We need an AC servo motor for the feed slides of lathes and mills. The buyers are machine shops that run the machines themselves and pay for every repair, so bearings, shaft seal and feedback must be replaceable without a rewind. It has to give 28 Nm at standstill, 97.3 Nm for short accelerations, and 2,000 rpm. The drive has a 300 V DC bus and gives 25 A continuously and 90 A for a moment. The slides are horizontal, so no holding brake, but after a power cut the motor must still know where it is over at least 3,000 turns. Expect coolant spray, swarf and 40 °C: IP65.

It bolts to faces that already exist: pilot 130 j6, 4 mm high, four M12 bolts on a 215 mm circle put in from behind, and four tapped M10 holes on 165 mm. The shaft end is plain, 32 k6 x 60 mm, with an M10 centre thread. A belt may pull 2,000 N at its middle, and I want 12,000 hours from the bearings at full pull and full speed. The cables stay: a size 22 threaded power plug, and a 12-pin M23 plug that carries 8 V for the feedback. Keep it within 490 mm behind the mounting face, 220 mm wide and 170 mm above the shaft axis, and under 55 kg. It gets craned in.

We'd build 3,000 a year, and I'd like to make it for about €1,100. Other lengths will follow, so don't tie the expensive tooling to this one. We're a motor shop: we wind, machine and assemble. We have only three winders, and our metal press and shrink fits stop at 0.1 mm of interference.

**Design reasoning**

**What the slide, belt and drive demand**

Three load cases size the motor. Standing at 28 Nm sets the heat. The 97.3 Nm peak sets the current. The 2,000 N belt pull sets the front bearing. The mounting face, shaft end and plugs are given. The length, height and mass limits decide the rest of the layout.

**Enough torque inside 490 mm**

The motor has no gearbox, and its magnets sit on the surface of the rotor. The rotor is 100 mm across its bandage and the iron is 225 mm long. The shear stress in the gap is T/(2πr²L): 28/(2π × 0.05² × 0.225) = 7.9 kPa at standstill, and 27.5 kPa at the peak. Both are reasonable for a closed motor without a fan.

Ferrite magnets would be cheaper. At about 0.4 T against the 1.05 T of rare earth, the same torque needs 225 × 1.05/0.4 = 590 mm of iron, which is longer than the whole space. So I pay for 36 rare-earth segments and save elsewhere. They are glued between low ribs and bandaged with glass. The running gap is 0.75 mm.

**Five turns, between two limits of the drive**

With five turns a coil I estimate 89 V a phase at 2,000 rpm, which gives 3 × 89/209.4 = 1.27 Nm/A. Standstill then takes 28/1.27 = 22 A. The peak takes 77 A, or about 81 A with saturation, and needs an estimated 99 V. The bus can give 300/√6 = 122 V.

Four turns would need about 100 A at the peak, over the drive's 90 A. Six would need about 119 V and leave almost nothing for a sagging mains.

**Eighteen coils for three winders**

A double-layer winding in 36 slots has 36 interlocked coils. I use a single layer with 18, six to a phase. Each phase goes in complete, and its heads lie in their own tier beyond the iron. The first two phases have heads laid back over the yoke, so that later legs pass inside them.

One 0.25 mm PET film makes liners, wedges, separators and phase papers. A steel-rule die is cheap enough for each shape.

**Heat out through a sealed case**

Copper loss at standstill is 3 × 22² × 0.042 = 61 W cold, about 85 W hot. The plain envelope of the housing is 4 × 0.19 × 0.339 = 0.26 m². At 10 W/m²K that is a rise of some 33 K at the surface, before counting the fins. A fan would bring swarf and one more repair, so there is none.

The housing is a 190 mm square extrusion in 6063-T6, sawn to 339 mm. A new length needs no new tool, where a cast housing would need another die. Cast iron in the same section would weigh about 21 kg instead of 8 and take the motor past 55 kg. Open corner channels let a key reach the M12 socket heads.

A dry shrink fit of the stator would need 0.25 mm of interference to stay tight when the aluminium is hot, and our limit is 0.1 mm. So the pack goes in with 0.1 mm of play, wetted with filled epoxy, and cures at 150 °C on a centring mandrel. On cooling the housing closes by (23.5 − 12) × 10⁻⁶ × 130 × 170 = 0.25 mm more than the steel, and squeezes the film. Peak torque shears it with only 0.01 MPa.

**A rotor core without keys**

The flux in the rotor is steady, so its sheets can be plain DC01, 2.5 mm thick. That means 90 punched pieces instead of 450. They are bonded into six packets and shrunk onto the 42CrMo4 shaft with 0.06 mm of grip. At 180 °C the bore opens by about 0.09 mm, so they slide on. A key would cost a slot and spoil the balance.

Each of the six rings of magnets is stepped from the last by a sixth of the 10° slot pitch, against cogging. One sheet serves all six positions: its guide holes sit at different offsets, and three packets go on face down. An aluminium disc at each end has twelve M8 holes for balancing screws.

**Belt pull and hot growth**

The pull acts 52 mm before the middle of the front bearing, and the bearings are 327 mm apart. The front one carries 2,000 × 379/327 = 2.3 kN, or 2.4 kN with its share of the rotor. A 6208, at about 30 kN dynamic, lasts (30/2.4)³ = 1,950 million turns, or 16,000 hours at 2,000 rpm. A 6008 has the same bore, but at about 17 kN it would last only 3,000.

The highest nominal bending stress in the shaft is at the root of its 32 mm end: 60 Nm/3,217 mm³ = 19 MPa, or √(57² + 3 × 45²) = 97 MPa with the peak torque's 15 MPa of shear and both tripled for notches. This steel's fatigue strength is over 300 MPa.

The front bearing is located by a retainer plate and a snap ring. When hot, the aluminium housing outgrows the shaft by about 0.3 mm between the bearings. So the rear 6206 slides against a wave spring, and an O-ring in its seat keeps it from creeping round.

**End castings that close against spray**

At 3,000 a year, and with every later length using them too, dies pay for the flange, rear shield, encoder housing and lid, connector box and cap, all in A380. Machining is kept to seats, joints and holes.

The corner channels belong to the mounting bolts, so the flange is held from the front by eight M6 screws. Their heads end 2.4 mm below the mounting face. At about 9 kN each and a friction of 0.15, they hold 8 × 9,000 × 0.15 × 0.097 = 1,050 Nm, so the 3 mm dowel only sets the angle.

Joints meet metal on metal over O-rings. The FKM shaft seal runs on a 40 mm shoulder, which must be hardened; that isn't in the model yet.

**Position after a power cut**

A counter with a battery would give the owner something to replace. I buy a complete optical encoder that counts 4,096 turns mechanically. It sits on a taper in the shaft's tail. A spring-sheet arm stops its case from turning but gives with runout, and slots let its zero be set. A small board behind it turns 8 V into 5 V and protects the data lines.

**Leads under a low roof**

The height limit leaves 75 mm above the housing. An upright receptacle would use 21 mm for its shell and about 25 mm below it for the bend of the leads. The remainder is too little for a plug and the bend of a stiff cable. So the receptacle faces forward, on a box over the rear winding heads.

The box and its cap meet at 45°, which opens the space where the leads loop. With that slack the receptacle draws out with its wires on.

**Assembly and repair**

1. The wound stator is bonded into the housing.
2. The flange, with its bearing and retainer, goes onto the rotor, and the snap ring is set through the flange's bore.
3. A jig guides the rotor in against the pull of the magnets.
4. The shaft seal, rear shield, connector box and encoder follow.

The seal comes out from the front with the motor closed. The encoder comes off under its own cover, but a new one must be set to zero with direct current in the winding. Both bearings can be changed without touching the winding.

**Check against the brief**

- 28 Nm at standstill, in 40 °C: to be tested in a heat run.
- 97.3 Nm and 2,000 rpm: to be tested. The estimates are 81 A of 90 and 99 V of 122. At 100 °C neodymium magnets lose about 8 % of their flux, which makes it 88 A.
- Continuous current: met by calculation, 22 A of 25, or 24 A with magnets that hot. The heat run must confirm it.
- Bearings: met by calculation, 16,000 hours against 12,000. Grease life is to be tested.
- Position: met, 4,096 turns against 3,000.
- Mounting face, shaft end and plugs: met as drawn, with a 130 × 4 mm pilot, 215 and 165 mm hole circles, a 32 × 60 mm end, and size 22 and 12-pin M23 plugs.
- Length behind the face: met, 439 of 490 mm over the lid screws.
- Width: met, 197 of 220 mm over the lifting eyes.
- Height above the axis: met, 150 of 170 mm.
- Mass: met, 48 of 55 kg, with 50 kg as the upper estimate.
- Craning in: two M8 lifting eyes, rated 140 kg each straight up; their threads in the aluminium are to be tested.
- IP65: to be tested.
- Replaceable bearings, seal and feedback: met.
- Fits: met. The tightest metal fit is 0.08 mm, at the balancing discs; the tolerances of bore and seat must share the 0.02 mm left.
- Three winders: not shown. Each has 1,000 stators a year, so a trial must time one.
- Other lengths: met for the casting dies, extrusion die and sheet dies.
- €1,100: not costed; quotes must settle it. The extrusion, shared castings, thick rotor sheets and single-layer winding serve it.

Four weak spots stay open:

- PET film is good for about 130 °C, less than the wire stands. Thermistors for 155 °C would protect the wire but not the film: an overload could take it 25 °C past its limit, cook it and short the winding to the iron. So the thermistors are the type for 130 °C, which stops the motor sooner, and the heat run must show the winding below 130 °C.
- Iron loss adds an estimated 170 W at 2,000 rpm, so 28 Nm should not be held there continuously. The heat run must set what can be.
- The lifting eyes stand in the upper channels and must come out before those two mounting bolts are tightened. The crane must hold the motor until the two lower bolts are tight. Tipping over the flange's lower edge, 20 mm below them, the motor then pulls each with about 48 × 9.81 × 0.2/(2 × 0.02) = 2.4 kN, a small part of an M12's preload. The buyer must be asked whether this order suits him; if not, the eyes must move.
- The M10 threads in the flange are only 11 mm deep. Their tightening torque in A380 must be worked out before release.

design.py (build123d, millimetres) builds the pieces and their assembly, and ends with product, the parts list, where each made piece names the folder of its shop programs. Its other words: bodies: what moves as one, the first standing still; joins: how the copies of a body hold; joints: a tree, each at 0 in the pose drawn; cables: drawn only; order: each copy with the way it comes from, and how far; show: about six seconds of the product at work; stands: false if it is held, hung or bolted down; mounted: what a wall, door or bench holds; carries: the load of its use; yearly: how many are made in a year; spec: the ratings, loads, sizes and flows of such a product; drives: what moves each axis; tools: tool points with their payload. Part 1 of 3:

FILE: design.py
"""Permanent-magnet AC servo motor, frame 112, length C: 28 Nm, 97.3 Nm peak, 2000 rpm, multiturn feedback, IP65.

Round pieces are built along their own Z, which points to the rear, with Y up.
A size named ..._AT is a station: the distance behind the mounting face.
"""
from functools import cache
from math import cos, radians, sin, sqrt, tan

from build123d import *


# ---------------------------------------------------------------- shop sizes
STOCK = 0.6                      # on cast faces that are machined
DRAFT, POCKET_DRAFT = 2, 3
CORD, GLAND_DEPTH, GLAND_W = 2, 1.5, 2.8     # O-rings and their grooves
FACE_CORD, FACE_GLAND_DEPTH, FACE_GLAND_W = 1.5, 1.15, 2     # and those that lie in a flat joint
SPIGOT_PLAY, LEAD_IN = 0.12, 0.7
PITCH = {2.5: 0.45, 3: 0.5, 4: 0.7, 5: 0.8, 6: 1, 8: 1.25, 10: 1.5}
TAP_DRILL = {2.5: 2.05, 3: 2.5, 4: 3.3, 5: 4.2, 6: 5, 8: 6.8, 10: 8.5}
CLEARANCE = {2.5: 2.9, 3: 3.4, 4: 4.5, 5: 5.5, 6: 6.6}
CAP_HEAD = {2.5: (4.5, 2), 3: (5.5, 2.5), 4: (7, 3), 5: (8.5, 4), 6: (10, 5)}    # ISO 4762: head, key
WASHER = {3: (3.2, 7, 0.5), 4: (4.3, 9, 0.8), 6: (6.4, 12, 1.6)}                # ISO 7089
DRILL_POINT = 140

# ---------------------------------------------------------------- flange
FLANGE_W, FLANGE_T, FLANGE_CORNER_R = 192, 16, 122
AXIS_Z = FLANGE_W / 2
PILOT_D, PILOT_H, PILOT_RIM_R = 130, 4, 61        # IEC 60072 pilot, 130 j6
MOUNT_PCD, MOUNT_D = 215, 14                      # IEC 60072 FF215 hole circle, for M12
INNER_PCD, INNER_M, INNER_DEPTH = 165, 10, 11     # IEC 60072 FT165 hole circle
MOUNT_SINK_D, INNER_SINK_D = 14.8, 11.5           # countersinks at their mouths
RECESS_R, RECESS_AT = 54.5, 5
NOSE_R, NOSE_AT, NOSE_STEP_R = 29, 1.5, 37        # the hub round the shaft seal
JAW_W, JAW_R, JAW_ANGLES = 20, 60.3, (30, 150, 270)   # seats for the lathe's jaws
JAW_PIP_D, JAW_PIP_H, DATUM_D = 5, 4, 10          # a pip in each seat, and a datum spot on the floor before it
MARK_D, MARK_R = 7, 44                            # ejector marks
POCKET_MARK = (80, 200)                           # and one in a pocket: radius, angle
WEB_POCKET_R, WEB_POCKET_DEPTH, WEB_RIB = (66.3, 85), 12, 5
RIB_PIP_D, RIB_PIP_R = 6, 74
TIE = (57.5, 78)                                  # the screws into the housing
TIE_M, TIE_DEPTH, TIE_SEAT_AT, TIE_LOBE_R = 6, 20, 10, 8.8
TIE_POCKET = (65.8, 89, 90.3)                     # its side, its top, and the radius of its inner wall
HUB_PCD, HUB_M, HUB_DEPTH = 98, 5, 9.5            # tapped from both sides; the inner holes hold the retainer
HUB_R, HUB_BOSS_D, HUB_MOAT_R, HUB_MOAT_AT = 45, 10, 63, 7.8
RIM_CORE, RIM_CORE_DEPTH = (3.8, 29.5, 88.3, 92.8), 12.5     # cores in the back of the rim: from, to, inner radius, top
CORNER_CORE, WEB_CORE_R, PIN_CORE_D, PIN_CORE_DEPTH = (89, 72.5), (71.5, 93.5), 5, 13.5    # pins that core the corners and webs from behind
PILOT_CORE_R, PILOT_CORE_ANGLES = 62.5, (0, 45, 90, 135, 180, 225, 315)    # and the pilot's root behind seven ribs; a jaw seat thins the eighth
RIB_T, RIB_H = 3, 6                               # inside both shields
SPIGOT_L, SPIGOT_WALL, GLAND_FROM = 8, 5, 2.2
DOWEL_D, DOWEL_L, DOWEL_R, DOWEL_OUT, DOWEL_HOLE_D = 3, 10, 90, 3.5, 3.4    # clocks each shield, 1.5 diameters from every edge; the screws' grip carries the torque
DOWEL_EDGE = 1.5 * DOWEL_D                        # the flange's two cores beside it stand back so far
DOWEL_CORE_D, DOWEL_CORE_DEPTH = 2.9, 8.5         # and its hole is cored, so that the web between them freezes sound

# ---------------------------------------------------------------- housing
HOUSING_W, HOUSING_END_AT = 190, 355
HOUSING_L = HOUSING_END_AT - FLANGE_T
GROOVE_W = 6
GROOVES = ((38.5, 83), (49, 88.5), (58, 88.5))    # middle and floor of the grooves beside each band; the outer two leave a wall of 2 for the eyes' threads
CHANNEL, CHANNEL_R, CHANNEL_FILLET, FIN_TIP_R = 64, 97.5, 8, 1.2
EXTRUDED_BORE, FRONT_BORE, STATOR_SEAT, REAR_BORE = 166, 168, 170, 171
EYE_X, EYE_M, EYE_DEPTH = 82.5, 8, 15
EYE_SEAT_D, EYE_SEAT = 30, CHANNEL - 0.5          # spot face
EYES = ((1, 78, 25), (-1, 241, 38))               # side, station, how the ring is turned
PLATE_L, PLATE_H, PLATE_T, PLATE_AT, PLATE_UP = 76, 40, 0.5, 70.5, 5.5
RIVET_PITCH, RIVET_D, RIVET_L, RIVET_HOLE_DEPTH = 71, 1.6, 5, 6
LEAD_HOLE_D, LEAD_HOLE_X, LEAD_HOLE_AT = 25, -3.5, 323.5
BUSH_L, BUSH_GRIP, BUSH_BARB, BUSH_TONGUE = 11.8, 9.35, 0.5, 5
EARTH_X, EARTH_M = 14.5, 4
BOX_SEAT_W, BOX_SEAT_R, BOX_SEAT_DEPTH = 51, 5, 0.5      # the top band is milled flat under the box's foot
BOX_SEAT = HOUSING_W / 2 - BOX_SEAT_DEPTH

# ---------------------------------------------------------------- stator: 36 slots, 6 poles, chain winding in star
STACK_AT, STACK_L, STATOR_SHEET_T = 78, 225, 0.5
STACK_END_AT = STACK_AT + STACK_L
STATOR_SHEETS = round(STACK_L / STATOR_SHEET_T)
# The pack is bonded into its seat with a filled one-part epoxy, class H, and cured at 150 C on a mandrel that centres it to the end bores.
# Cooling, the housing shrinks onto the cured film by 0.25, so the film stays squeezed at every running temperature; 97.3 Nm shears it with 0.01 MPa.
STATOR_PLAY = 0.1
STATOR_D, STATOR_BORE = STATOR_SEAT - STATOR_PLAY, 101.5
SLOTS, POLES = 36, 6
SLOT_PITCH = 360 / SLOTS
TOOTH_W, SLOT_MOUTH, SLOT_FROM, SLOT_TO = 4.8, 2.4, 51.8, 72
FLANK = SLOT_PITCH / 2                                     # the teeth have parallel flanks, and the slots a round bottom
SLOT_CENTRE = (SLOT_TO + TOOTH_W / 2) / (1 + sin(radians(FLANK)))
SLOT_R = SLOT_TO - SLOT_CENTRE
WELD_NOTCHES, WELD_NOTCH_D = 6, 4
FILM_T, LINER_PLAY, LINER_OUT = 0.25, 0.02, 3              # one film makes liners, wedges and phase insulation
LINER_L, LINER_FROM = STACK_L + 2 * LINER_OUT, SLOT_FROM + LINER_PLAY     # the liner runs up to the tooth tips
LINED = LINER_PLAY + FILM_T
WEDGE_LAP = 3.5                                            # the wedge is a U whose legs lie inside the liner's: the creepage from wire to iron
WEDGE_TO = LINER_FROM + WEDGE_LAP
COIL_SPAN = 5 * SLOT_PITCH
HEAD_R, HEAD_BACK_R, HEAD_RISER_W = (55.5, 81), 72.5, 7.4
PHASES = {"U": (4, 10, 110), "V": (15, 10, 130), "W": (26, 8, 90)}    # head: distance from the iron, height; angle of the two ends
LAID_BACK = "UV"                                           # their heads lie over the yoke, so that the legs behind them pass
PAPER_WINDOW_R, PAPER_WINDOW_ARC = 72, 38                  # the phase paper's windows for those legs
SEPARATOR_R, SEPARATOR_BEND_R, SEPARATOR_H = 72.3, 3, 10.7      # lines a laid-back head against those legs
LACING_W, LACING_T, LACING_PITCH = 3, 0.3, 2 * SLOT_PITCH  # a stitch at every second tooth
STAR_D, STAR_L, STAR_ANGLE, LACED_IN = 8, 18, 190, 0.8     # the lacing draws it into the rear head of W
THERMISTOR_D, THERMISTOR_L = 3, 10
THERMISTOR_ANGLES = {"U": 55, "V": 65, "W": 72}            # one is buried in the rear head of each phase

# ---------------------------------------------------------------- rotor
SHAFT_END_D, SHAFT_END_L, SHAFT_FILLET = 32, 60, 1.6       # plain shaft end, 32 k6
CENTRE_M, CENTRE_DEPTH, CENTRE_BORE, CENTRE_MOUTH = 10, 22, (10.5, 7.5), 16    # DIN 332 DS M10
FRONT_BEARING, FRONT_BEARING_AT = (40, 80, 18), 13         # 6208-2RS, located
REAR_BEARING, REAR_BEARING_AT = (30, 62, 16), 341          # 6206-2RS, floating
BEARING_END_AT = FRONT_BEARING_AT + FRONT_BEARING[2]
HUB_END_AT = BEARING_END_AT - 0.15                         # the outer ring stands proud, so that the retainer clamps it
BEARING_GRIP, SEAT_GRIP = 0.01, 0.02                       # k5 on the shaft, N6 in the flange
SEAL, SEAL_AT, SEAL_BACK_D, SEAL_GRIP = (40, 52, 7), 2.5, 48, 0.25  # DIN 3760 AS
SEAL_LEAD_D, SEAL_LEAD_ANGLE, SEAL_LEAD_R = 36.8, 25, 1.5  # ISO 6194-1 lead-in on the shaft, with a rounded edge
SEAL_BORE_LEAD = (0.3, 0.8)                                # and in the bore, at 20 degrees
SNAP_GROOVE_D, SNAP_GROOVE_W, SNAP_T, SNAP_W = 38.5, 1.6, 1.5, 2.3
FRONT_SHOULDER_D, REAR_SHOULDER_D, CORE_SEAT_D, DISC_SEAT_D = 47, 37, 50, 48
STACK_TAKE_UP = 2.5                                        # the core's seat ends short, so that the rear disc closes on the core whatever its length
TAIL_D, TAIL_END_AT, TAIL_CENTRE_D = 20, 368, 12           # a 60 degree centre before the taper takes the tailstock and leads the encoder in
TAPER_D, TAPER_L, TAPER, TAIL_M, TAIL_DEPTH = 9.25, 12, 0.1, 5, 25    # 1:10 encoder taper
CORE_D, ROTOR_SHEET_T = 90, 2.5                            # the rotor's flux is steady, so its sheets are thick
CORE_GRIP = 0.06                                           # shrunk on at 180 C: it runs true, and needs no key to spoil the balance
ROTOR_SHEETS = round(STACK_L / ROTOR_SHEET_T)
CORE_HOLE_D, CORE_HOLE_R = 8, 35
MAGNET_T, MAGNET_ARC, MAGNET_RINGS, BANDAGE_T = 4.5, 50, 6, 0.5
MAGNET_L, MAGNET_STAGGER = STACK_L / MAGNET_RINGS, SLOT_PITCH / MAGNET_RINGS    # one slot of skew cancels the cogging
MAGNET_GAP, CORE_RIB_H = 0.1, 1.5                          # the glue line, and the ribs between which the magnets lie
PACKET = ROTOR_SHEETS // MAGNET_RINGS                      # sheets under one ring of magnets
DISC_D, DISC_T, DISC_GRIP = CORE_D + 2 * MAGNET_T, 8, 0.08
DISC_HOLES, DISC_M, DISC_HOLE_R = 12, 8, 41                # tapped for balancing screws of 115 g mm each; G 2.5 allows 90 g mm a plane
WEIGHT_L, WEIGHT_PROUD = 8, 1
RETAINER_T, RETAINER_BORE, RETAINER_D, RETAINER_EAR_R = 4, 70, 92, 7.5
SPRING_GAP, SPRING_SQUEEZE = 3, 0.2                        # the wave spring is 5.5 high when free, and is drawn just into its seats
SPRING_D, SPRING_W, SPRING_T, SPRING_WAVES = REAR_BEARING[1] - 0.8, 6, 0.8, 3

# ---------------------------------------------------------------- rear shield, from the housing's end
SHIELD_R, SHIELD_T, SHIELD_WALL, SHIELD_LUG_R, SHIELD_LUG_H = 95, 6.5, 4, 9.5, 10.5     # the lugs stay under the pad, so that the lathe's tool passes over them
SHIELD_BLEND_R = 5                                         # from the rim into each lug
SHIELD_HUB_R, SHIELD_HUB_L, SHIELD_BORE = 37.5, 15, 34
SHIELD_FLOOR = REAR_BEARING_AT + REAR_BEARING[2] + SPRING_GAP - HOUSING_END_AT
SHIELD_PAD_R, SHIELD_PAD_H, SHIELD_MOAT = 48.5, 11, 5.8    # the pad is cored from inside up to this height
CREEP_RING, CREEP_GLAND_DEPTH = 61.5, 1.7                  # an O-ring in the seat keeps the sliding ring from creeping round when warm
PAD_AT = HOUSING_END_AT + SHIELD_PAD_H

# ---------------------------------------------------------------- feedback unit
FEEDBACK_TURN = -30                                        # its receptacle leans to the left
COVER_R, COVER_BORE_R, LID_AT, LID_T, LID_WALL = 35.5, 32, 429, 6, 2.5
COVER_L = LID_AT - PAD_AT
BELL_BORE, BELL_R, BELL_H, BELL_NECK = 88, 47.5, 10, 22
COVER_M, COVER_DEPTH = 4, 9
BELL_SCREW_R, BELL_LUG_R, BELL_LUG_H = 53.5, 5.5, 5        # four lugs hold it; two more are tapped, so that two of its screws jack it off its O-ring
LID_SCREW_R, LID_LUG_R, LID_DEPTH, LID_LIP_H = 37.5, 4.5, 8, 2.5
LID_RING, SIGNAL_RING = 65, 21                             # bores of their O-rings
SIGNAL_AT, SIGNAL_PAD_R, SIGNAL_PAD_W, SIGNAL_HOLE_D, SIGNAL_TIP_R = 405, 40, 28, 19, 68
SIGNAL_FLANGE, SIGNAL_FLANGE_T, SIGNAL_PITCH, SIGNAL_M, SIGNAL_DEPTH = 26, 2, 19.8, 2.5, 5    # M23 signal receptacle, 12 poles
SIGNAL_H = SIGNAL_TIP_R - SIGNAL_PAD_R
SIGNAL_INSERT, SIGNAL_PIN_FROM, SIGNAL_SKIRT = (8, 18), 3.5, 8.2
ENCODER_D, ENCODER_L, ENCODER_AT, ENCODER_SHAFT_D, ENCODER_SCREW_AT = 50, 32, 372, 12, 396
ARM_T, ARM_W, ARM_BEND_R, ARM_WEB_X, ARM_END_X = 0.3, 20, 1.2, 26, 37.5
ARM_RING_R, ARM_H = (18, 24), 4.5                          # the ring floats 1.5 before the encoder
ARM_LEG_W, ARM_LEG_Y, ARM_SCREW_AT = 8, 26, 381
ARM_LEG_H = ARM_SCREW_AT - PAD_AT + ARM_LEG_W / 2
ARM_SLOT_R, ARM_SLOT_ARC, ARM_M, ARM_DEPTH = 34, 16, 3, 6.5
BOARD_D, BOARD_T, BOARD_BORE, BOARD_HOLE_D, BOARD_SCREW_R = 50, 1.6, 10, 3.2, 20.5
STANDOFF_L = 6
BOARD_AT = ENCODER_AT + ENCODER_L + STANDOFF_L
BOARD_NOTCH_D, BOARD_NOTCH_R, BOARD_NOTCH_ANGLE = 5, 21.5, 35      # the encoder's lead passes here
SOCKETS = {"Drive": (10, 10.5), "Encoder": (12, -15)}      # JST PH: poles and place
SOCKET_PITCH, SOCKET_W, SOCKET_H, PLUG_TOP = 2, 4.5, 6, 8

# ---------------------------------------------------------------- connector box, from the middle of its foot
BOX_AT = 324.5
FOOT_W, FOOT_T, FOOT_LEDGE_W, FOOT_LEDGE_T = 49, 4.5, 29, 7
FOOT_GLAND_INSET, CAP_GLAND_INSET, GLAND_CORNER_R = 1.4, 2.7, 8     # both joints close metal on metal over an O-ring, whose groove follows the wall
FOOT_PITCH, FOOT_M, FOOT_DEPTH = 39.7, 4, 7
COLUMN_HALF, COLUMN_FLAT, BOX_WALL, BOX_DRAFT = 23.2, 11.2, 4, 1   # octagon: to its sides, and half of a side
ELBOW_Z, ELBOW_ANGLE = 31.8, 45                            # the joint with the cap
NECK_W, NECK_BORE = 32, 26
WINDOW_DEPTH = (10.5, 24.5)                                # of the cored bore, and of the passage behind it
BOSS_Y, BOSS_W, BOSS_FROM_Z = (-9, 4.5), 8.5, 21.5         # the cap's screws go into these
BOSS_WEB_Y, BOSS_WEB_FROM_Z, BOSS_FILLET = (-5, 1), 9, 1.5     # each stands on a web that runs down the wall
POWER_Z, POWER_W, POWER_FACE_Y = 34.7, 40, -37.5
POWER_PITCH, POWER_M, POWER_DEPTH, CLAMP_T = 31.8, 3, 6.5, 3    # MIL-C-5015 shell size 22
SHELL_D, SHELL_LIP_D, SHELL_BORE, SHELL_OUT = 35, 32.4, 29.6, 21     # 1-3/8-18 UNEF
SHELL_COLLAR, SHELL_TAIL, SHELL_CORD = (37, 2), (34, 8), 1.5
SHELL_LEAD_IN, SHELL_LEAD_ANGLE = 0.7, 30                  # for its O-ring
COLLAR_PROUD = 0.1                                         # so that the flange clamps the collar
SHELL_NOSE_D, SHELL_NOSE_ANGLE = 3, 245                    # keys the shell in the box
POWER_INSERT, POWER_PIN_R, POWER_PIN_L = (-2, 7), 9.5, (-9, 16)
CAP_HALF, CAP_FLAT, CAP_BAND, CAP_LEDGE, CAP_LIP, CAP_WALL = 23.2, 13, 9, 3.5, 1.5, 2.5
BOX_BLEND_R = 1.2                                          # on the outer edges of column and cap
CAP_RISE, CAP_MOUTH_INSET = 0.8, 5                         # its facets stand so far over the joint, and its rim is wide enough for the groove
CAP_SCREW_X, CAP_M, CAP_DEPTH, CAP_SEAT, CAP_BOSS_R, CAP_WELL_D = 8.5, 3, 7.5, 13.5, 4, 6.2
SCREW_RING, SCREW_CORD, SCREW_GLAND_D, SCREW_GLAND_DEPTH = 3.5, 1, 6, 0.75     # an O-ring round each screw keeps out what stands in its well
LUG_T, LUG_REACH, LUG_H = 0.8, 9.5, 11


# ================================================================ patterns and sketches
def polar(r, angle):
    return r * cos(radians(angle)), r * sin(radians(angle))


def ring_of(r, count, start=0):
    return [polar(r, start + 360 * k / count) for k in range(count)]


def corners(x, y):
    return [(x, y), (-x, y), (-x, -y), (x, -y)]


def lean(depth, draft=DRAFT):
    return depth * tan(radians(draft))


FRONT_TIES = corners(*TIE) + corners(*TIE[::-1])
REAR_TIES = corners(*TIE)
MOUNT_HOLES, INNER_HOLES, HUB_HOLES = ring_of(MOUNT_PCD / 2, 4, 45), ring_of(INNER_PCD / 2, 4, 45), ring_of(HUB_PCD / 2, 4)
DOWEL_PLACE = (0, -DOWEL_R)
FOOT_HOLES, POWER_HOLES, SIGNAL_HOLES = (corners(p / 2, p / 2) for p in (FOOT_PITCH, POWER_PITCH, SIGNAL_PITCH))
CAP_HOLES = [(CAP_SCREW_X, 0), (-CAP_SCREW_X, 0)]
BELL_HOLES, JACK_HOLES, LID_HOLES = ring_of(BELL_SCREW_R, 4, 45), ring_of(BELL_SCREW_R, 2), ring_of(LID_SCREW_R, 4, 45)
SHIELD_BELL_HOLES, SHIELD_ARM_HOLES = ring_of(BELL_SCREW_R, 4, 45 + FEEDBACK_TURN), ring_of(ARM_SLOT_R, 2, FEEDBACK_TURN)
BOARD_HOLES = ring_of(BOARD_SCREW_R, 3, 90)
BALANCE_HOLES = ring_of(DISC_HOLE_R, DISC_HOLES)
# Three opposite pairs of holes lie a half, one and a half, and two and a half staggers off the poles.
# Two guide rods of the press pass through another pair in each packet, three of them face down, which sets all six staggers.
CORE_HOLE_ANGLES = [360 * k / POLES + (k % 3 + 0.5) * MAGNET_STAGGER for k in range(POLES)]
CORE_HOLES = [polar(CORE_HOLE_R, angle) for angle in CORE_HOLE_ANGLES]
RIVET_HOLES = ring_of(RIVET_PITCH / 2, 2)
POWER_PINS = [(0, 0), *ring_of(POWER_PIN_R, 7, 270)]
SIGNAL_PINS = ring_of(2.3, 3, 90) + ring_of(6, 9, 90)
SLOT_ANGLES = [(k + 0.5) * SLOT_PITCH for k in range(SLOTS)]


def outline(points, plane=Plane.XY):
    """A face through points (u, v), or (u, v, radius) at a rounded corner."""
    with BuildSketch(plane) as sketch:
        Polygon(*[p[:2] for p in points], align=None)
        for u, v, *radius in points:
            if radius:
                fillet(sketch.vertices().sort_by_distance((u, v, 0))[0], radius[0])
    return sketch.sketch


def turned(points):
    """The solid of revolution about Z of a half section (r, z)."""
    with BuildPart() as body:
        revolve(outline(points, Plane.XZ), Axis.Z)
    return body.part


def sleeve(bore, outside, z0, z1):
    return turned([(bore / 2, z0), (outside / 2, z0), (outside / 2, z1), (bore / 2, z1)])


def point_of(d):
    return d / 2 / tan(radians(DRILL_POINT / 2))


def drill_depth(m, depth):
    return round(depth + 2 * PITCH[m], 1)


@cache
def drilled(d, depth):
    """A blind hole, from z = 0 downward."""
    return turned([(0, 0), (d / 2, 0), (d / 2, -depth), (0, -depth - point_of(d))])


@cache
def tapped(m, depth):
    """A blind tapped hole, from z = 0 downward."""
    core, deep = TAP_DRILL[m], drill_depth(m, depth)
    return turned([(0, 0), (m / 2, 0), (m / 2, -depth), (core / 2, -depth), (core / 2, -deep), (0, -deep - point_of(core))])


def cored(m, depth):
    """What a core pin leaves for a tapped hole, from z = 0 downward."""
    r = TAP_DRILL[m] / 2 - 0.15
    return turned([(0, 0), (r, 0), (r - lean(depth), -depth, 0.5), (0, -depth)])


def facing(origin, normal):
    return Plane(origin=origin, z_dir=normal).location


def pocket(face, depth, floor_r=1):
    """What a drafted pocket takes away, from a face upward along Z, with a rounded floor."""
    with BuildPart() as room:
        extrude(face, depth, dir=(0, 0, 1), taper=POCKET_DRAFT)
        fillet(room.edges().group_by(Axis.Z)[-1], floor_r)
    return room.part


def spigot(d, root, way):
    """Half section of a spigot for a bore d, from its tip to its root, with lead-in and O-ring groove."""
    r, floor = (d - SPIGOT_PLAY) / 2, d / 2 - GLAND_DEPTH
    steps = [(r - LEAD_IN, SPIGOT_L), (r, SPIGOT_L - LEAD_IN), (r, GLAND_FROM + GLAND_W), (floor, GLAND_FROM + GLAND_W), (floor, GLAND_FROM), (r, GLAND_FROM), (r, 0)]
    return [(radius, root + way * z) for radius, z in steps]


def face_gland(ring, z0):
    """The groove for an O-ring of this bore in a flat joint, from z0 upward."""
    return sleeve(ring + FACE_CORD - FACE_GLAND_W, ring + FACE_CORD + FACE_GLAND_W, z0, z0 + FACE_GLAND_DEPTH)


def octagon(half, flat, stretch=1):
    return [(x, y * stretch) for x, y in ((half, flat), (flat, half), (-flat, half), (-half, flat), (-half, -flat), (-flat, -half), (flat, -half), (half, -flat))]


def column(inset):
    """Sizes of the box's octagon, taken in all round."""
    return COLUMN_HALF - inset, COLUMN_FLAT - inset * tan(radians(22.5))


def gland_line(inset, stretch=1):
    """The middle of an O-ring groove that follows the box's wall."""
    return [(x, y, GLAND_CORNER_R) for x, y in octagon(*column(inset), stretch)]


def gland_along(line):
    """That groove, from z = 0 upward."""
    with BuildPart() as groove:
        with BuildSketch():
            offset(outline(line), FACE_GLAND_W / 2)
            add(offset(outline(line), -FACE_GLAND_W / 2, mode=Mode.PRIVATE), mode=Mode.SUBTRACT)
        extrude(amount=FACE_GLAND_DEPTH)
    return groove.part


# ================================================================ flange
def web_pocket_face():
    """One of the eight pockets between pilot and rim."""
    inner, outer = WEB_POCKET_R
    with BuildSketch(Plane.XY.offset(-STOCK)) as sketch:
        Circle(outer)
        Circle(inner, mode=Mode.SUBTRACT)
        Polygon((WEB_RIB / 2, 45), (45, 45), (53, outer + 1), (WEB_RIB / 2, outer + 1), align=None, mode=Mode.INTERSECT)
        fillet(sketch.vertices(), 2.5)
    return sketch.sketch


def tie_pocket_face():
    """One of the eight pockets that sink the housing screws."""
    side, top, wall_r = TIE_POCKET
    with BuildSketch(Plane.XY.offset(-STOCK)) as sketch:
        Polygon((0, TIE[1] - 5), (TIE[0], TIE[1] - 5), (side, TIE[1] - 1), (side, top), (0, top), align=None)
        Circle(wall_r, mode=Mode.SUBTRACT)
        with Locations((side - TIE_LOBE_R, TIE[1] - 1)):
            Circle(TIE_LOBE_R)
        fillet(sketch.vertices().sort_by(Axis.X)[0], 2.6)
        fillet(sketch.vertices().sort_by_distance((side, top, 0))[0], 2.5)
        fillet(sketch.vertices().sort_by_distance((side - 2 * TIE_LOBE_R, TIE[1] - 1, 0))[0], 3)
    return sketch.sketch


def rim_core_face(x0):
    """One of the eight cores that keep the rim's wall thin, in the back's plane, from x0 outward."""
    _, x1, inner, top = RIM_CORE
    with BuildSketch() as sketch:
        Polygon((x0, 70), (x1, 70), (x1, top), (x0, top), align=None)
        Circle(inner, mode=Mode.SUBTRACT)
        fillet(sketch.vertices(), 1.6)
    return sketch.sketch


FLANGE_WAIST_AT = SEAL_AT + SEAL[2] + 0.5        # the two cores of the bore meet here


@cache
def flange_casting():
    back, hub_end, seat_r = FLANGE_T + STOCK, HUB_END_AT + STOCK, FRONT_BEARING[1] / 2 - STOCK
    spigot_r, spigot_end, pilot_r = FRONT_BORE / 2 + STOCK, FLANGE_T + SPIGOT_L + STOCK, PILOT_D / 2 + STOCK
    with BuildPart() as flange:
        with BuildSketch(Plane.XY.offset(back)) as rim:
            Rectangle(FLANGE_W, FLANGE_W)
            Circle(FLANGE_CORNER_R, mode=Mode.INTERSECT)
            fillet(rim.vertices(), 4)
        extrude(amount=-back - STOCK, taper=DRAFT)
        # Pilot ring and its stepped recess
        add(turned([(0, -PILOT_H - STOCK), (pilot_r, -PILOT_H - STOCK), (pilot_r + lean(PILOT_H), -STOCK), (0, -STOCK)]))
        add(turned([(0, -PILOT_H - STOCK), (PILOT_RIM_R, -PILOT_H - STOCK), (PILOT_RIM_R - 0.2, -PILOT_H + 1), (RECESS_R, RECESS_AT, 1.5), (NOSE_STEP_R + 1, RECESS_AT),
                    (NOSE_STEP_R, RECESS_AT - 0.7), (NOSE_R + 2.5, RECESS_AT - 0.7, 2), (NOSE_R, NOSE_AT, 1.5), (0, NOSE_AT)]), mode=Mode.SUBTRACT)
        with BuildSketch(Plane.XY.offset(-PILOT_H)) as jaw:
            Circle(JAW_R + 0.3)
            with Locations((JAW_R, 0)):
                Rectangle(20, JAW_W, mode=Mode.INTERSECT)
            fillet(jaw.vertices(), 1.5)
        seat = extrude(amount=PILOT_H + RECESS_AT, taper=POCKET_DRAFT, mode=Mode.PRIVATE)
        with Locations([Rot(0, 0, angle) for angle in JAW_ANGLES]):
            add(seat, mode=Mode.SUBTRACT)
        with Locations([(*polar(JAW_R, angle), RECESS_AT - JAW_PIP_H) for angle in JAW_ANGLES]):
            Cone(JAW_PIP_D / 2, JAW_PIP_D / 2 + lean(JAW_PIP_H, POCKET_DRAFT), JAW_PIP_H, align=(Align.CENTER, Align.CENTER, Align.MIN))
        with Locations([(*polar(HUB_PCD / 2, angle), RECESS_AT) for angle in JAW_ANGLES]):
            Cone(DATUM_D / 2 + 0.2, DATUM_D / 2 - 0.2, 0.6, mode=Mode.SUBTRACT)
        with Locations([(x, y, RECESS_AT) for x, y in ring_of(MARK_R, 4, 45)]):
            Cone(MARK_D / 2 + 0.2, MARK_D / 2 - 0.2, 0.6, mode=Mode.SUBTRACT)
        # Inside: spigot, bearing hub, bosses and ribs
        add(turned([(HUB_R, back), (HUB_MOAT_R + 0.5, back), (HUB_MOAT_R, HUB_MOAT_AT, 2), (HUB_R, HUB_MOAT_AT)]), mode=Mode.SUBTRACT)
        add(turned([(spigot_r - SPIGOT_WALL - 1, back), (spigot_r + lean(SPIGOT_L), back), (spigot_r, spigot_end), (spigot_r - SPIGOT_WALL - 0.5, spigot_end)]))
        add(turned([(0, HUB_MOAT_AT), (HUB_R + lean(hub_end - HUB_MOAT_AT), HUB_MOAT_AT), (HUB_R, hub_end), (0, hub_end)]))
        with Locations([(x, y, HUB_MOAT_AT) for x, y in HUB_HOLES]):
            Cone(HUB_BOSS_D / 2 + lean(hub_end - HUB_MOAT_AT), HUB_BOSS_D / 2, hub_end - HUB_MOAT_AT, align=(Align.CENTER, Align.CENTER, Align.MIN))
        with BuildSketch(Plane.XY.offset(HUB_MOAT_AT)):
            with PolarLocations((HUB_R + spigot_r - SPIGOT_WALL) / 2, 8, 22.5):
                Rectangle(spigot_r - SPIGOT_WALL - HUB_R + 4, RIB_T + 0.8)
        extrude(amount=FLANGE_T + RIB_H - HUB_MOAT_AT, taper=DRAFT)
        for start, sides in ((RIM_CORE[0], (0, 90, 270)), (DOWEL_EDGE, (180,))):
            core = pocket(rim_core_face(start), RIM_CORE_DEPTH, 0.8).mirror(Plane.XY.offset(back / 2))
            with Locations([Rot(0, 0, angle) for angle in sides]):
                add([core, core.mirror(Plane.YZ)], mode=Mode.SUBTRACT)
        pins = corners(*CORNER_CORE) + corners(*CORNER_CORE[::-1]) + [p for r in WEB_CORE_R for p in ring_of(r, 4, 45)]
        with Locations([Pos(x, y, back) for x, y in pins] + [Rot(0, 0, angle + 180) * Pos(-PILOT_CORE_R, 0, back) for angle in PILOT_CORE_ANGLES]):
            add(turned([(0, 0), (PIN_CORE_D / 2, 0), (PIN_CORE_D / 2 - lean(PIN_CORE_DEPTH, POCKET_DRAFT), -PIN_CORE_DEPTH, 1), (0, -PIN_CORE_DEPTH)]), mode=Mode.SUBTRACT)
        with Locations((*DOWEL_PLACE, back)):
            add(turned([(0, 0), (DOWEL_CORE_D / 2, 0), (DOWEL_CORE_D / 2 - lean(DOWEL_CORE_DEPTH), -DOWEL_CORE_DEPTH, 0.5), (0, -DOWEL_CORE_DEPTH)]), mode=Mode.SUBTRACT)
        # Pockets in the mounting face
        web, tie = pocket(web_pocket_face(), WEB_POCKET_DEPTH + STOCK), pocket(tie_pocket_face(), TIE_SEAT_AT + STOCK)
        with PolarLocations(0, 4):
            add([web, web.mirror(Plane.YZ), tie, tie.mirror(Plane.YZ)], mode=Mode.SUBTRACT)
        with Locations((*polar(*POCKET_MARK), WEB_POCKET_DEPTH)):
            Cone(MARK_D / 2 - 0.3, MARK_D / 2 - 0.7, 0.6, mode=Mode.SUBTRACT)
        with BuildSketch(Plane.XY.offset(WEB_POCKET_DEPTH + 1)):      # ejector pips on the ribs
            with Locations((-WEB_RIB / 2, RIB_PIP_R), (-WEB_RIB / 2, -RIB_PIP_R), (RIB_PIP_R, WEB_RIB / 2), (-RIB_PIP_R, WEB_RIB / 2)):
                Circle(RIB_PIP_D / 2 + 0.5)
        extrude(amount=-WEB_POCKET_DEPTH - 1 - STOCK, taper=POCKET_DRAFT)
        # Cored bore and holes
        waist, seal_r = SEAL_BACK_D / 2 - STOCK, SEAL[1] / 2 - STOCK
        add(turned([(0, NOSE_AT), (seal_r, NOSE_AT), (seal_r - 0.4, FLANGE_WAIST_AT - 1.2), (waist - 0.2, FLANGE_WAIST_AT - 1.2), (waist - 0.3, FLANGE_WAIST_AT),
                    (waist - 0.2, FLANGE_WAIST_AT + 1.5), (RETAINER_BORE / 2 - 0.5, FLANGE_WAIST_AT + 1.5), (RETAINER_BORE / 2, FRONT_BEARING_AT + STOCK),
                    (seat_r - 0.3, FRONT_BEARING_AT + STOCK), (seat_r + 0.3, hub_end), (0, hub_end)]), mode=Mode.SUBTRACT)
        with Locations([(x, y, -STOCK) for x, y in MOUNT_HOLES]):
            Cone(MOUNT_D / 2 - 0.3, MOUNT_D / 2 - 1, back + STOCK, align=(Align.CENTER, Align.CENTER, Align.MIN), mode=Mode.SUBTRACT)
        with Locations([(x, y, -STOCK) for x, y in INNER_HOLES]):
            Cone(TAP_DRILL[INNER_M] / 2 - 0.3, TAP_DRILL[INNER_M] / 2 - 0.9, INNER_DEPTH + 2, align=(Align.CENTER, Align.CENTER, Align.MIN), mode=Mode.SUBTRACT)
        with Locations([facing((x, y, z), (0, 0, way)) for x, y in HUB_HOLES for z, way in ((RECESS_AT, -1), (hub_end, 1))]):
            add(cored(HUB_M, HUB_DEPTH), mode=Mode.SUBTRACT)
    return flange.part


FLANGE_FACE = [(PILOT_RIM_R - 2, -PILOT_H), (PILOT_D / 2 - LEAD_IN, -PILOT_H), (PILOT_D / 2, -PILOT_H + LEAD_IN), (PILOT_D / 2, 0), (FLANGE_CORNER_R + 1, 0)]
FLANGE_BACK = [(FRONT_BORE / 2 - SPIGOT_WALL - 2, FLANGE_T + SPIGOT_L), *spigot(FRONT_BORE, FLANGE_T, 1), (FLANGE_CORNER_R + 1, FLANGE_T)]
SEAL_BORE = [(SEAL[1] / 2 + SEAL_BORE_LEAD[0], NOSE_AT), (SEAL[1] / 2, NOSE_AT + SEAL_BORE_LEAD[1]), (SEAL[1] / 2, SEAL_AT + SEAL[2]), (SEAL_BACK_D / 2, SEAL_AT + SEAL[2]), (SEAL_BACK_D / 2, FRONT_BEARING_AT - 1)]
FRONT_SEAT_R = (FRONT_BEARING[1] - SEAT_GRIP) / 2
FRONT_SEAT = [(FRONT_SEAT_R + LEAD_IN, HUB_END_AT), (FRONT_SEAT_R, HUB_END_AT - LEAD_IN), (FRONT_SEAT_R, FRONT_BEARING_AT), (RETAINER_BORE / 2 - 1, FRONT_BEARING_AT)]


def make_flange():
    with BuildPart() as flange:
        add(flange_casting())
        add(turned([*FLANGE_FACE, (FLANGE_FACE[-1][0], -10), (FLANGE_FACE[0][0], -10)]), mode=Mode.SUBTRACT)
        add(turned([*FLANGE_BACK, (FLANGE_BACK[-1][0], 40), (FLANGE_BACK[0][0], 40)]), mode=Mode.SUBTRACT)
        add(turned([(0, NOSE_AT), *SEAL_BORE, (0, SEAL_BORE[-1][1])]), mode=Mode.SUBTRACT)
        add(turned([(0, 40), (HUB_MOAT_R, 40), (HUB_MOAT_R, HUB_END_AT), *FRONT_SEAT, (0, FRONT_BEARING_AT)]), mode=Mode.SUBTRACT)
        with Locations(MOUNT_HOLES):
            Hole(MOUNT_D / 2)
        with Locations([(x, y, FLANGE_T) for x, y in FRONT_TIES]):
            Hole(CLEARANCE[TIE_M] / 2, FLANGE_T - TIE_SEAT_AT + 1)
        with Locations([facing((x, y, 0), (0, 0, -1)) for x, y in INNER_HOLES]):
            add(tapped(INNER_M, INNER_DEPTH), mode=Mode.SUBTRACT)
        for holes, d in ((MOUNT_HOLES, MOUNT_SINK_D), (INNER_HOLES, INNER_SINK_D)):
            with Locations(holes):
                Cone(d / 2, 0, d / 2, align=(Align.CENTER, Align.CENTER, Align.MIN), mode=Mode.SUBTRACT)
        with Locations([facing((x, y, z), (0, 0, way)) for x, y in HUB_HOLES for z, way in ((RECESS_AT, -1), (HUB_END_AT, 1))]):
            add(tapped(HUB_M, HUB_DEPTH), mode=Mode.SUBTRACT)
        with Locations((*DOWEL_PLACE, FLANGE_T)):
            add(drilled(DOWEL_HOLE_D, DOWEL_OUT + 0.5), mode=Mode.SUBTRACT)
    return flange.part


# ================================================================ housing
@cache
def housing_section():
    half = HOUSING_W / 2
    with BuildSketch() as section:
        Rectangle(HOUSING_W, 2 * CHANNEL)
        Rectangle(2 * CHANNEL, HOUSING_W)
        Circle(CHANNEL_R)
        Rectangle(HOUSING_W, HOUSING_W, mode=Mode.INTERSECT)
        fillet([v for v in section.vertices() if max(abs(v.X), abs(v.Y)) < half - 1], CHANNEL_FILLET)
        for middle, floor in GROOVES:
            with PolarLocations(half, 4):
                with Locations((0, middle), (0, -middle)):
                    SlotOverall(2 * (half - floor), GROOVE_W, mode=Mode.SUBTRACT)
        fillet([v for v in section.vertices() if max(abs(v.X), abs(v.Y)) > half - 0.01], FIN_TIP_R)
        Circle(EXTRUDED_BORE / 2, mode=Mode.SUBTRACT)
    return section.sketch


HOUSING_BORE = [(REAR_BORE / 2 + LEAD_IN, HOUSING_L), (REAR_BORE / 2, HOUSING_L - 2), (REAR_BORE / 2, STACK_END_AT - FLANGE_T + 3), (STATOR_SEAT / 2, STACK_END_AT - FLANGE_T + 1),
                (STATOR_SEAT / 2, STACK_AT - FLANGE_T), (FRONT_BORE / 2, STACK_AT - FLANGE_T), (FRONT_BORE / 2, 2), (FRONT_BORE / 2 + LEAD_IN, 0)]
HOUSING_BOX_SEAT = Plane(origin=(0, BOX_SEAT, BOX_AT - FLANGE_T), x_dir=(1, 0, 0), z_dir=(0, 1, 0))
HOUSING_FOOT_HOLES = [(x, BOX_SEAT, BOX_AT - FLANGE_T + y) for x, y in FOOT_HOLES]
HOUSING_EYE_HOLES = [(-side * EYE_X, EYE_SEAT, station - FLANGE_T) for side, station, _ in EYES]
HOUSING_RIVET_HOLES = [(-HOUSING_W / 2, PLATE_UP, PLATE_AT - FLANGE_T + z) for z, _ in RIVET_HOLES]
HOUSING_LEAD_HOLE = (-LEAD_HOLE_X, BOX_SEAT, LEAD_HOLE_AT - FLANGE_T)
HOUSING_EARTH_HOLE = (-EARTH_X, BOX_SEAT, BOX_AT - FLANGE_T)
DOWEL_DEPTH = DOWEL_L - DOWEL_OUT + 1


def make_housing():
    up = (0, 1, 0)
    with BuildPart() as housing:
        extrude(housing_section(), HOUSING_L)
        add(turned([(0, HOUSING_L), *HOUSING_BORE, (0, 0)]), mode=Mode.SUBTRACT)
        with Locations([facing((x, y, 0), (0, 0, -1)) for x, y in FRONT_TIES] + [Pos(x, y, HOUSING_L) for x, y in REAR_TIES]):
            add(tapped(TIE_M, TIE_DEPTH), mode=Mode.SUBTRACT)
        with Locations(facing((*DOWEL_PLACE, 0), (0, 0, -1)), Pos(*DOWEL_PLACE, HOUSING_L)):
            add(drilled(DOWEL_D, DOWEL_DEPTH), mode=Mode.SUBTRACT)
        with BuildSketch(HOUSING_BOX_SEAT):
            RectangleRounded(BOX_SEAT_W, BOX_SEAT_W, BOX_SEAT_R)
        extrude(amount=BOX_SEAT_DEPTH, mode=Mode.SUBTRACT)
        with Locations([facing(place, up) for place in HOUSING_FOOT_HOLES]):
            add(tapped(FOOT_M, FOOT_DEPTH), mode=Mode.SUBTRACT)
        with Locations([facing(place, up) for place in HOUSING_EYE_HOLES]):
            Cylinder(EYE_SEAT_D / 2, HOUSING_W / 2 - EYE_SEAT, align=(Align.CENTER, Align.CENTER, Align.MIN), mode=Mode.SUBTRACT)
            add(tapped(EYE_M, EYE_DEPTH), mode=Mode.SUBTRACT)
        with Locations(facing(HOUSING_LEAD_HOLE, up)):
            Hole(LEAD_HOLE_D / 2, 15)
        with Locations(facing(HOUSING_EARTH_HOLE, up)):
            add(tapped(EARTH_M, FOOT_DEPTH), mode=Mode.SUBTRACT)
        with Locations([facing(place, (-1, 0, 0)) for place in HOUSING_RIVET_HOLES]):
            add(drilled(RIVET_D, RIVET_HOLE_DEPTH), mode=Mode.SUBTRACT)
    return housing.part


def make_rating_plate():
    with BuildPart() as plate:
        with BuildSketch():
            RectangleRounded(PLATE_L, PLATE_H, 1)
            with Locations(RIVET_HOLES):
                Circle(RIVET_D / 2 + 0.2, mode=Mode.SUBTRACT)
        extrude(amount=PLATE_T)
    return plate.part


def make_drive_rivet():
    r = RIVET_D / 2 + 0.01
    return turned([(0, -RIVET_L), (r - 0.2, -RIVET_L), (r, -RIVET_L + 0.5), (r, 0), (1.5, 0), (1.5, 1, 0.9), (0, 1)])


def make_eye_bolt():
    """DIN 580 M8."""
    with BuildPart() as eye:
        add(turned([(0, -13), (3.4, -13), (EYE_M / 2, -12.4), (EYE_M / 2, 0), (10, 0), (10, 4.5, 1.5), (4, 7.5), (0, 7.5)]))
        with Locations(Pos(0, 0, 18.2) * Rot(90, 0, 0)):
            Torus(14, 4, rotation=(0, 0, 90))
    return eye.part


# ================================================================ stator
def slot_tangent(inset):
    """Where a flank runs into the round bottom."""
    x, y = polar(SLOT_R - inset, 90 + FLANK)
    return SLOT_CENTRE + x, y


def slot_half(r, inset):
    """Half the slot's width at this radius."""
    x, y = slot_tangent(inset)
    return y - (x - r) * tan(radians(FLANK))


@cache
def slot_body(start, inset):
    """A slot from the radius start outward, taken in all round."""
    (x, y), half = slot_tangent(inset), slot_half(start, inset)
    with BuildSketch() as body:
        with BuildLine():
            Polyline((x, y), (start, half), (start, -half), (x, -y))
            ThreePointArc((x, -y), (SLOT_TO - inset, 0), (x, y))
        make_face()
    return body.sketch


@cache
def slot_face():
    with BuildSketch() as slot:
        add(slot_body(SLOT_FROM, 0))
        with Locations((SLOT_FROM - 1, 0)):
            Rectangle(2, SLOT_MOUTH)
    return slot.sketch


WELD_NOTCH_PLACES = ring_of(STATOR_D / 2 + 0.5, WELD_NOTCHES, 180 / WELD_NOTCHES)


def make_stator_sheet():
    with BuildPart() as sheet:
        with BuildSketch():
            Circle(STATOR_D / 2)
            Circle(STATOR_BORE / 2, mode=Mode.SUBTRACT)
            with PolarLocations(0, SLOTS, SLOT_ANGLES[0]):
                add(slot_face(), mode=Mode.SUBTRACT)
            with Locations(WELD_NOTCH_PLACES):
                Circle(WELD_NOTCH_D / 2, mode=Mode.SUBTRACT)
        extrude(amount=STATOR_SHEET_T)
    return sheet.part


def make_slot_liner():
    with BuildPart() as liner:
        with BuildSketch():
            add(slot_body(LINER_FROM, LINER_PLAY))
            add(slot_body(LINER_FROM - 1, LINED), mode=Mode.SUBTRACT)
        extrude(amount=LINER_L)
    return liner.part


def wedge_face(inset):
    """What the wedge's U encloses, taken in from its outside."""
    root, bend_r = LINER_FROM + inset, 2 * FILM_T - inset
    side = [(root, slot_half(root, LINED + inset), bend_r), (WEDGE_TO, slot_half(WEDGE_TO, LINED + inset))]
    return outline([(x, -y, *radius) for x, y, *radius in side] + side[::-1])


def make_slot_wedge():
    with BuildPart() as wedge:
        with BuildSketch():
            add(wedge_face(0))
            add(wedge_face(FILM_T), mode=Mode.SUBTRACT)
        extrude(amount=LINER_L)
    return wedge.part


@cache
def coil_side_face():
    """The room that liner and wedge leave for the wires."""
    with BuildSketch() as side:
        add(slot_body(WEDGE_TO, LINED))
        add(wedge_face(FILM_T))
    return side.sketch


def coil_head(outer, inner, height):
    """The end turns of one coil: two risers and the bow between them."""
    with BuildPart() as head:
        with BuildSketch() as plan:
            Circle(outer)
            Circle(inner, mode=Mode.SUBTRACT)
            Polygon((0, 0), polar(2 * outer, -COIL_SPAN / 2), polar(2 * outer, COIL_SPAN / 2), align=None, mode=Mode.INTERSECT)
            with Locations(Rot(0, 0, -COIL_SPAN / 2), Rot(0, 0, COIL_SPAN / 2)):
                Rectangle(2 * outer, HEAD_RISER_W, align=(Align.MIN, Align.CENTER))
            Circle(outer, mode=Mode.INTERSECT)
            Circle(HEAD_R[0], mode=Mode.SUBTRACT)
            fillet(plan.vertices(), 2.8)
        extrude(amount=height)
        fillet(head.edges().group_by(Axis.Z)[0] + head.edges().group_by(Axis.Z)[-1], 2)
    return head.part


def head_radii(phase):
    return (HEAD_R[1], HEAD_BACK_R) if phase in LAID_BACK else (HEAD_BACK_R - 0.5, HEAD_R[0])


def in_head(phase, r, angle):
    """A place halfway up the rear head of this phase, from the stack's front."""
    stand, height, _ = PHASES[phase]
    return Rot(0, 0, angle) * Pos(r, 0, STACK_L + stand + height / 2)


def star_place(turn=0):
    return in_head("W", head_radii("W")[0] + STAR_D / 2 - LACED_IN, STAR_ANGLE - turn) * Rot(-90, 0, 0)


def thermistor_place(phase, turn=0):
    return in_head(phase, head_radii(phase)[0] - THERMISTOR_L / 2, THERMISTOR_ANGLES[phase] - turn) * Rot(0, 90, 0)

def make_winding(phase):
    stand, height, turn = PHASES[phase]
    outer, inner = head_radii(phase)
    head, pole = coil_head(outer, inner, height), 360 / POLES
    with BuildPart() as winding:
        with BuildSketch(Plane.XY.offset(-stand - height / 2)):
            with Locations([Rot(0, 0, (k + 0.5) * pole + side * COIL_SPAN / 2) for k in range(POLES) for side in (-1, 1)]):
                add(coil_side_face())
        extrude(amount=STACK_L + 2 * stand + height)
        with PolarLocations(0, POLES, pole / 2):
            with Locations((0, 0, -stand - height), (0, 0, STACK_L + stand)):
                add(head)
        with Locations([in_head(phase, outer - 4, k * pole) * Rot(90, 0, 0) for k in range(1, POLES)]):
            Cylinder(1.5, 10)       # jumpers from coil to coil
        with Locations(thermistor_place(phase, turn)):
            Cylinder(THERMISTOR_D / 2 + 0.02, THERMISTOR_L + 0.4, mode=Mode.SUBTRACT)
        if phase == "W":
            with Locations(star_place(turn)):
                Cylinder(STAR_D / 2 + 0.02, STAR_L + 0.4, mode=Mode.SUBTRACT)
    return winding.part


@cache
def phase_paper_face():
    """It lies on the heads of one phase, under those of the next."""
    with BuildSketch() as window:
        Circle(PAPER_WINDOW_R)
        Polygon((0, 0), polar(2 * HEAD_R[1], -PAPER_WINDOW_ARC / 2), polar(2 * HEAD_R[1], PAPER_WINDOW_ARC / 2), align=None, mode=Mode.INTERSECT)
        fillet(window.vertices().group_by(Axis.X)[-1], 1)
    with BuildSketch() as paper:
        Circle(HEAD_R[1])
        Circle(HEAD_R[0], mode=Mode.SUBTRACT)
        with PolarLocations(0, POLES, 180 / POLES):
            add(window.sketch, mode=Mode.SUBTRACT)
    return paper.sketch


def make_phase_paper():
    with BuildPart() as paper:
        extrude(phase_paper_face(), FILM_T)
    return paper.part


def separator_face(inset):
    """The room between a coil's risers, inside its bow."""
    apex = (HEAD_RISER_W / 2 + inset) / sin(radians(COIL_SPAN / 2))
    with BuildSketch() as room:
        Circle(SEPARATOR_R - inset)
        with Locations((apex, 0)):
            Polygon((0, 0), polar(HEAD_R[1], -COIL_SPAN / 2), polar(HEAD_R[1], COIL_SPAN / 2), align=None, mode=Mode.INTERSECT)
        fillet(room.vertices().group_by(Axis.X)[-1], SEPARATOR_BEND_R - inset)
    return room.sketch


def make_coil_separator():
    with BuildPart() as separator:
        with BuildSketch():
            add(separator_face(0))
            add(separator_face(FILM_T), mode=Mode.SUBTRACT)
            Circle(HEAD_R[0], mode=Mode.SUBTRACT)
        extrude(amount=SEPARATOR_H)
    return separator.part


def make_lacing():
    """Stitches round all three heads, from the iron's face upward, and the tape that runs on from each to the next."""
    low, top = sum(PHASES["U"][:2]) - SEPARATOR_H, sum(PHASES["W"][:2])
    inner, outer = HEAD_R[0] - 0.05, HEAD_R[1]
    with BuildPart() as stitch:
        with BuildSketch(Plane.XZ):
            loop = outline([(inner, low, 1), (outer, low, 1), (outer, top, 8), (inner, top, 1)])
            offset(loop, LACING_T)
            add(loop, mode=Mode.SUBTRACT)
        extrude(amount=LACING_W / 2, both=True)
    with BuildPart() as lacing:
        add(sleeve(2 * inner + 3 * LACING_W, 2 * inner + 5 * LACING_W, top, top + LACING_T))
        with PolarLocations(0, round(360 / LACING_PITCH)):
            add(stitch.part)
    return lacing.part


def make_star_sleeve():
    return turned([(0, -STAR_L / 2), (STAR_D / 2, -STAR_L / 2, 0.5), (STAR_D / 2, STAR_L / 2, 3), (0, STAR_L / 2)])


def make_thermistor():
    return turned([(0, -THERMISTOR_L / 2), (THERMISTOR_D / 2, -THERMISTOR_L / 2, 1.2), (THERMISTOR_D / 2, THERMISTOR_L / 2), (0, THERMISTOR_L / 2)])


# ================================================================ rotor
SEAL_LEAD_L = (SEAL[0] - SEAL_LEAD_D) / 2 / tan(radians(SEAL_LEAD_ANGLE))
CORE_SEAT_END_AT = STACK_END_AT - STACK_TAKE_UP


def shaft_outline(stock=0):
    """Half section from the front end to the tail, by stations; stock stays on what is ground."""
    end, front, rear = SHAFT_END_D / 2 + stock, (FRONT_BEARING[0] + BEARING_GRIP) / 2 + stock, (REAR_BEARING[0] + BEARING_GRIP) / 2 + stock
    disc, core, a, b = (DISC_SEAT_D + DISC_GRIP) / 2, (CORE_SEAT_D + CORE_GRIP) / 2 + stock, FRONT_SHOULDER_D / 2, REAR_SHOULDER_D / 2
    disc_from, disc_to, rear_end = STACK_AT - DISC_T, STACK_END_AT + DISC_T + STACK_TAKE_UP, REAR_BEARING_AT + REAR_BEARING[2] + 1.5
    return [(SHAFT_END_D / 2 - 1, -SHAFT_END_L), (end, -SHAFT_END_L + 1 + stock), (end, 0, SHAFT_FILLET - stock), (SEAL_LEAD_D / 2 + stock, 0), (front, SEAL_LEAD_L, SEAL_LEAD_R),
            (front, BEARING_END_AT), (a - 0.5, BEARING_END_AT), (a, BEARING_END_AT + 0.5), (a, disc_from - 2), (disc, disc_from), (disc, STACK_AT), (core, STACK_AT),
            (core, CORE_SEAT_END_AT - 1.5 - 3 * stock), (core - 0.5 - stock, CORE_SEAT_END_AT), (disc, CORE_SEAT_END_AT), (disc, disc_to), (disc - 0.5, disc_to + 2), (b, disc_to + 2, 2),
            (b, REAR_BEARING_AT - 0.5), (b - 0.5, REAR_BEARING_AT), (rear, REAR_BEARING_AT), (rear, rear_end - 1.5 - 3 * stock), (rear - 0.5 - stock, rear_end),
            (TAIL_D / 2, rear_end, 1), (TAIL_D / 2, TAIL_END_AT - 0.5), (TAIL_D / 2 - 0.5, TAIL_END_AT)]


CENTRE_CONE_L = (CENTRE_MOUTH - CENTRE_BORE[0]) / 2 / tan(radians(30))
TAPER_AT = TAIL_END_AT - (TAIL_CENTRE_D - TAPER_D) / 2 / tan(radians(30))
TAPER_BORE = [(TAIL_CENTRE_D / 2, TAIL_END_AT), (TAPER_D / 2, TAPER_AT), ((TAPER_D - TAPER * TAPER_L) / 2, TAPER_AT - TAPER_L)]


def make_shaft():
    with BuildPart() as shaft:
        add(turned([(0, -SHAFT_END_L), *shaft_outline(), (0, TAIL_END_AT)]))
        add(sleeve(SNAP_GROOVE_D, FRONT_SHOULDER_D, FRONT_BEARING_AT - SNAP_GROOVE_W, FRONT_BEARING_AT), mode=Mode.SUBTRACT)
        with Locations(facing((0, 0, -SHAFT_END_L), (0, 0, -1))):
            add(tapped(CENTRE_M, CENTRE_DEPTH), mode=Mode.SUBTRACT)
            add(turned([(0, 0), (CENTRE_MOUTH / 2, 0), (CENTRE_BORE[0] / 2, -CENTRE_CONE_L), (0, -CENTRE_CONE_L)]), mode=Mode.SUBTRACT)
            add(drilled(*CENTRE_BORE), mode=Mode.SUBTRACT)
        add(turned([(0, TAIL_END_AT), *TAPER_BORE, (0, TAPER_BORE[-1][1])]), mode=Mode.SUBTRACT)
        with Locations((0, 0, TAIL_END_AT)):
            add(tapped(TAIL_M, TAIL_DEPTH), mode=Mode.SUBTRACT)
    return shaft.part


@cache
def rotor_face():
    """The poles lie at 0, 60 and so on, with a rib between each two."""
    half = (360 / POLES - MAGNET_ARC) / 2
    with BuildSketch() as rib:
        Circle(CORE_D / 2 + CORE_RIB_H)
        with Locations((MAGNET_GAP / sin(radians(half)), 0)):
            Polygon((0, 0), polar(CORE_D, -half), polar(CORE_D, half), align=None, mode=Mode.INTERSECT)
        fillet(rib.vertices().group_by(Axis.X)[-1], 0.5)
    with BuildSketch() as face:
        Circle(CORE_D / 2)
        with PolarLocations(0, POLES, 180 / POLES):
            add(rib.sketch)
        Circle(CORE_SEAT_D / 2, mode=Mode.SUBTRACT)
        with Locations(CORE_HOLES):
            Circle(CORE_HOLE_D / 2, mode=Mode.SUBTRACT)
    return face.sketch


def make_rotor_sheet():
    with BuildPart() as sheet:
        extrude(rotor_face(), ROTOR_SHEET_T)
    return sheet.part


def make_magnet():
    with BuildPart() as magnet:
        inner, outer, end = CORE_D / 2 + MAGNET_GAP, DISC_D / 2, MAGNET_GAP / 2
        revolve(outline([(inner, end), (outer, end), (outer, MAGNET_L - end), (inner, MAGNET_L - end)], Plane.XZ), Axis.Z, MAGNET_ARC)
    return magnet.part


def make_bandage():
    return sleeve(DISC_D, DISC_D + 2 * BANDAGE_T, -DISC_T / 2, STACK_L + DISC_T / 2)


def make_balance_disc():
    bore, outer = DISC_SEAT_D / 2, DISC_D / 2
    with BuildPart() as disc:
        add(turned([(bore + 0.5, 0), (outer, 0), (outer, DISC_T - 1), (outer - 1, DISC_T), (bore, DISC_T), (bore, 0.5)]))
        with Locations(BALANCE_HOLES):
            Hole(DISC_M / 2)
    return disc.part


# ================================================================ bearings and seals
def race_d(size):
    return size[0] + 0.3 * (size[1] - size[0])


def ball_track(size, play):
    """The ring that the balls sweep."""
    bore, outside, width = size
    with BuildPart() as track:
        with Locations((0, 0, width / 2)):
            Torus((bore + outside) / 4, 0.3 * (outside - bore) / 2 + play)
    return track.part


def make_inner_ring(size):
    bore, _, width = size
    with BuildPart() as ring:
        add(turned([(bore / 2, 0, 1), (race_d(size) / 2, 0), (race_d(size) / 2, width), (bore / 2, width, 1)]))
        add(ball_track(size, 0.04), mode=Mode.SUBTRACT)
    return ring.part


def make_outer_ring(size):
    _, outside, width = size
    inner, land = race_d(size) / 2 + 0.05, (outside - race_d(size) + size[0]) / 2
    with BuildPart() as ring:
        add(turned([(inner, 0.6), (land, 0.6), (land, 0), (outside / 2, 0, 1), (outside / 2, width, 1), (land, width), (land, width - 0.6), (inner, width - 0.6)]))
        add(ball_track(size, 0))
    return ring.part


@cache
def retainer_face():
    with BuildSketch() as face:
        Circle(RETAINER_D / 2)
        with Locations(HUB_HOLES):
            Circle(RETAINER_EAR_R)
        fillet([v for v in face.vertices() if abs(Vector(v).length - RETAINER_D / 2) < 0.01], 4)
        Circle(RETAINER_BORE / 2, mode=Mode.SUBTRACT)
        with Locations(HUB_HOLES):
            Circle(CLEARANCE[HUB_M] / 2, mode=Mode.SUBTRACT)
    return face.sketch


def make_retainer():
    with BuildPart() as retainer:
        extrude(retainer_face(), RETAINER_T)
    return retainer.part
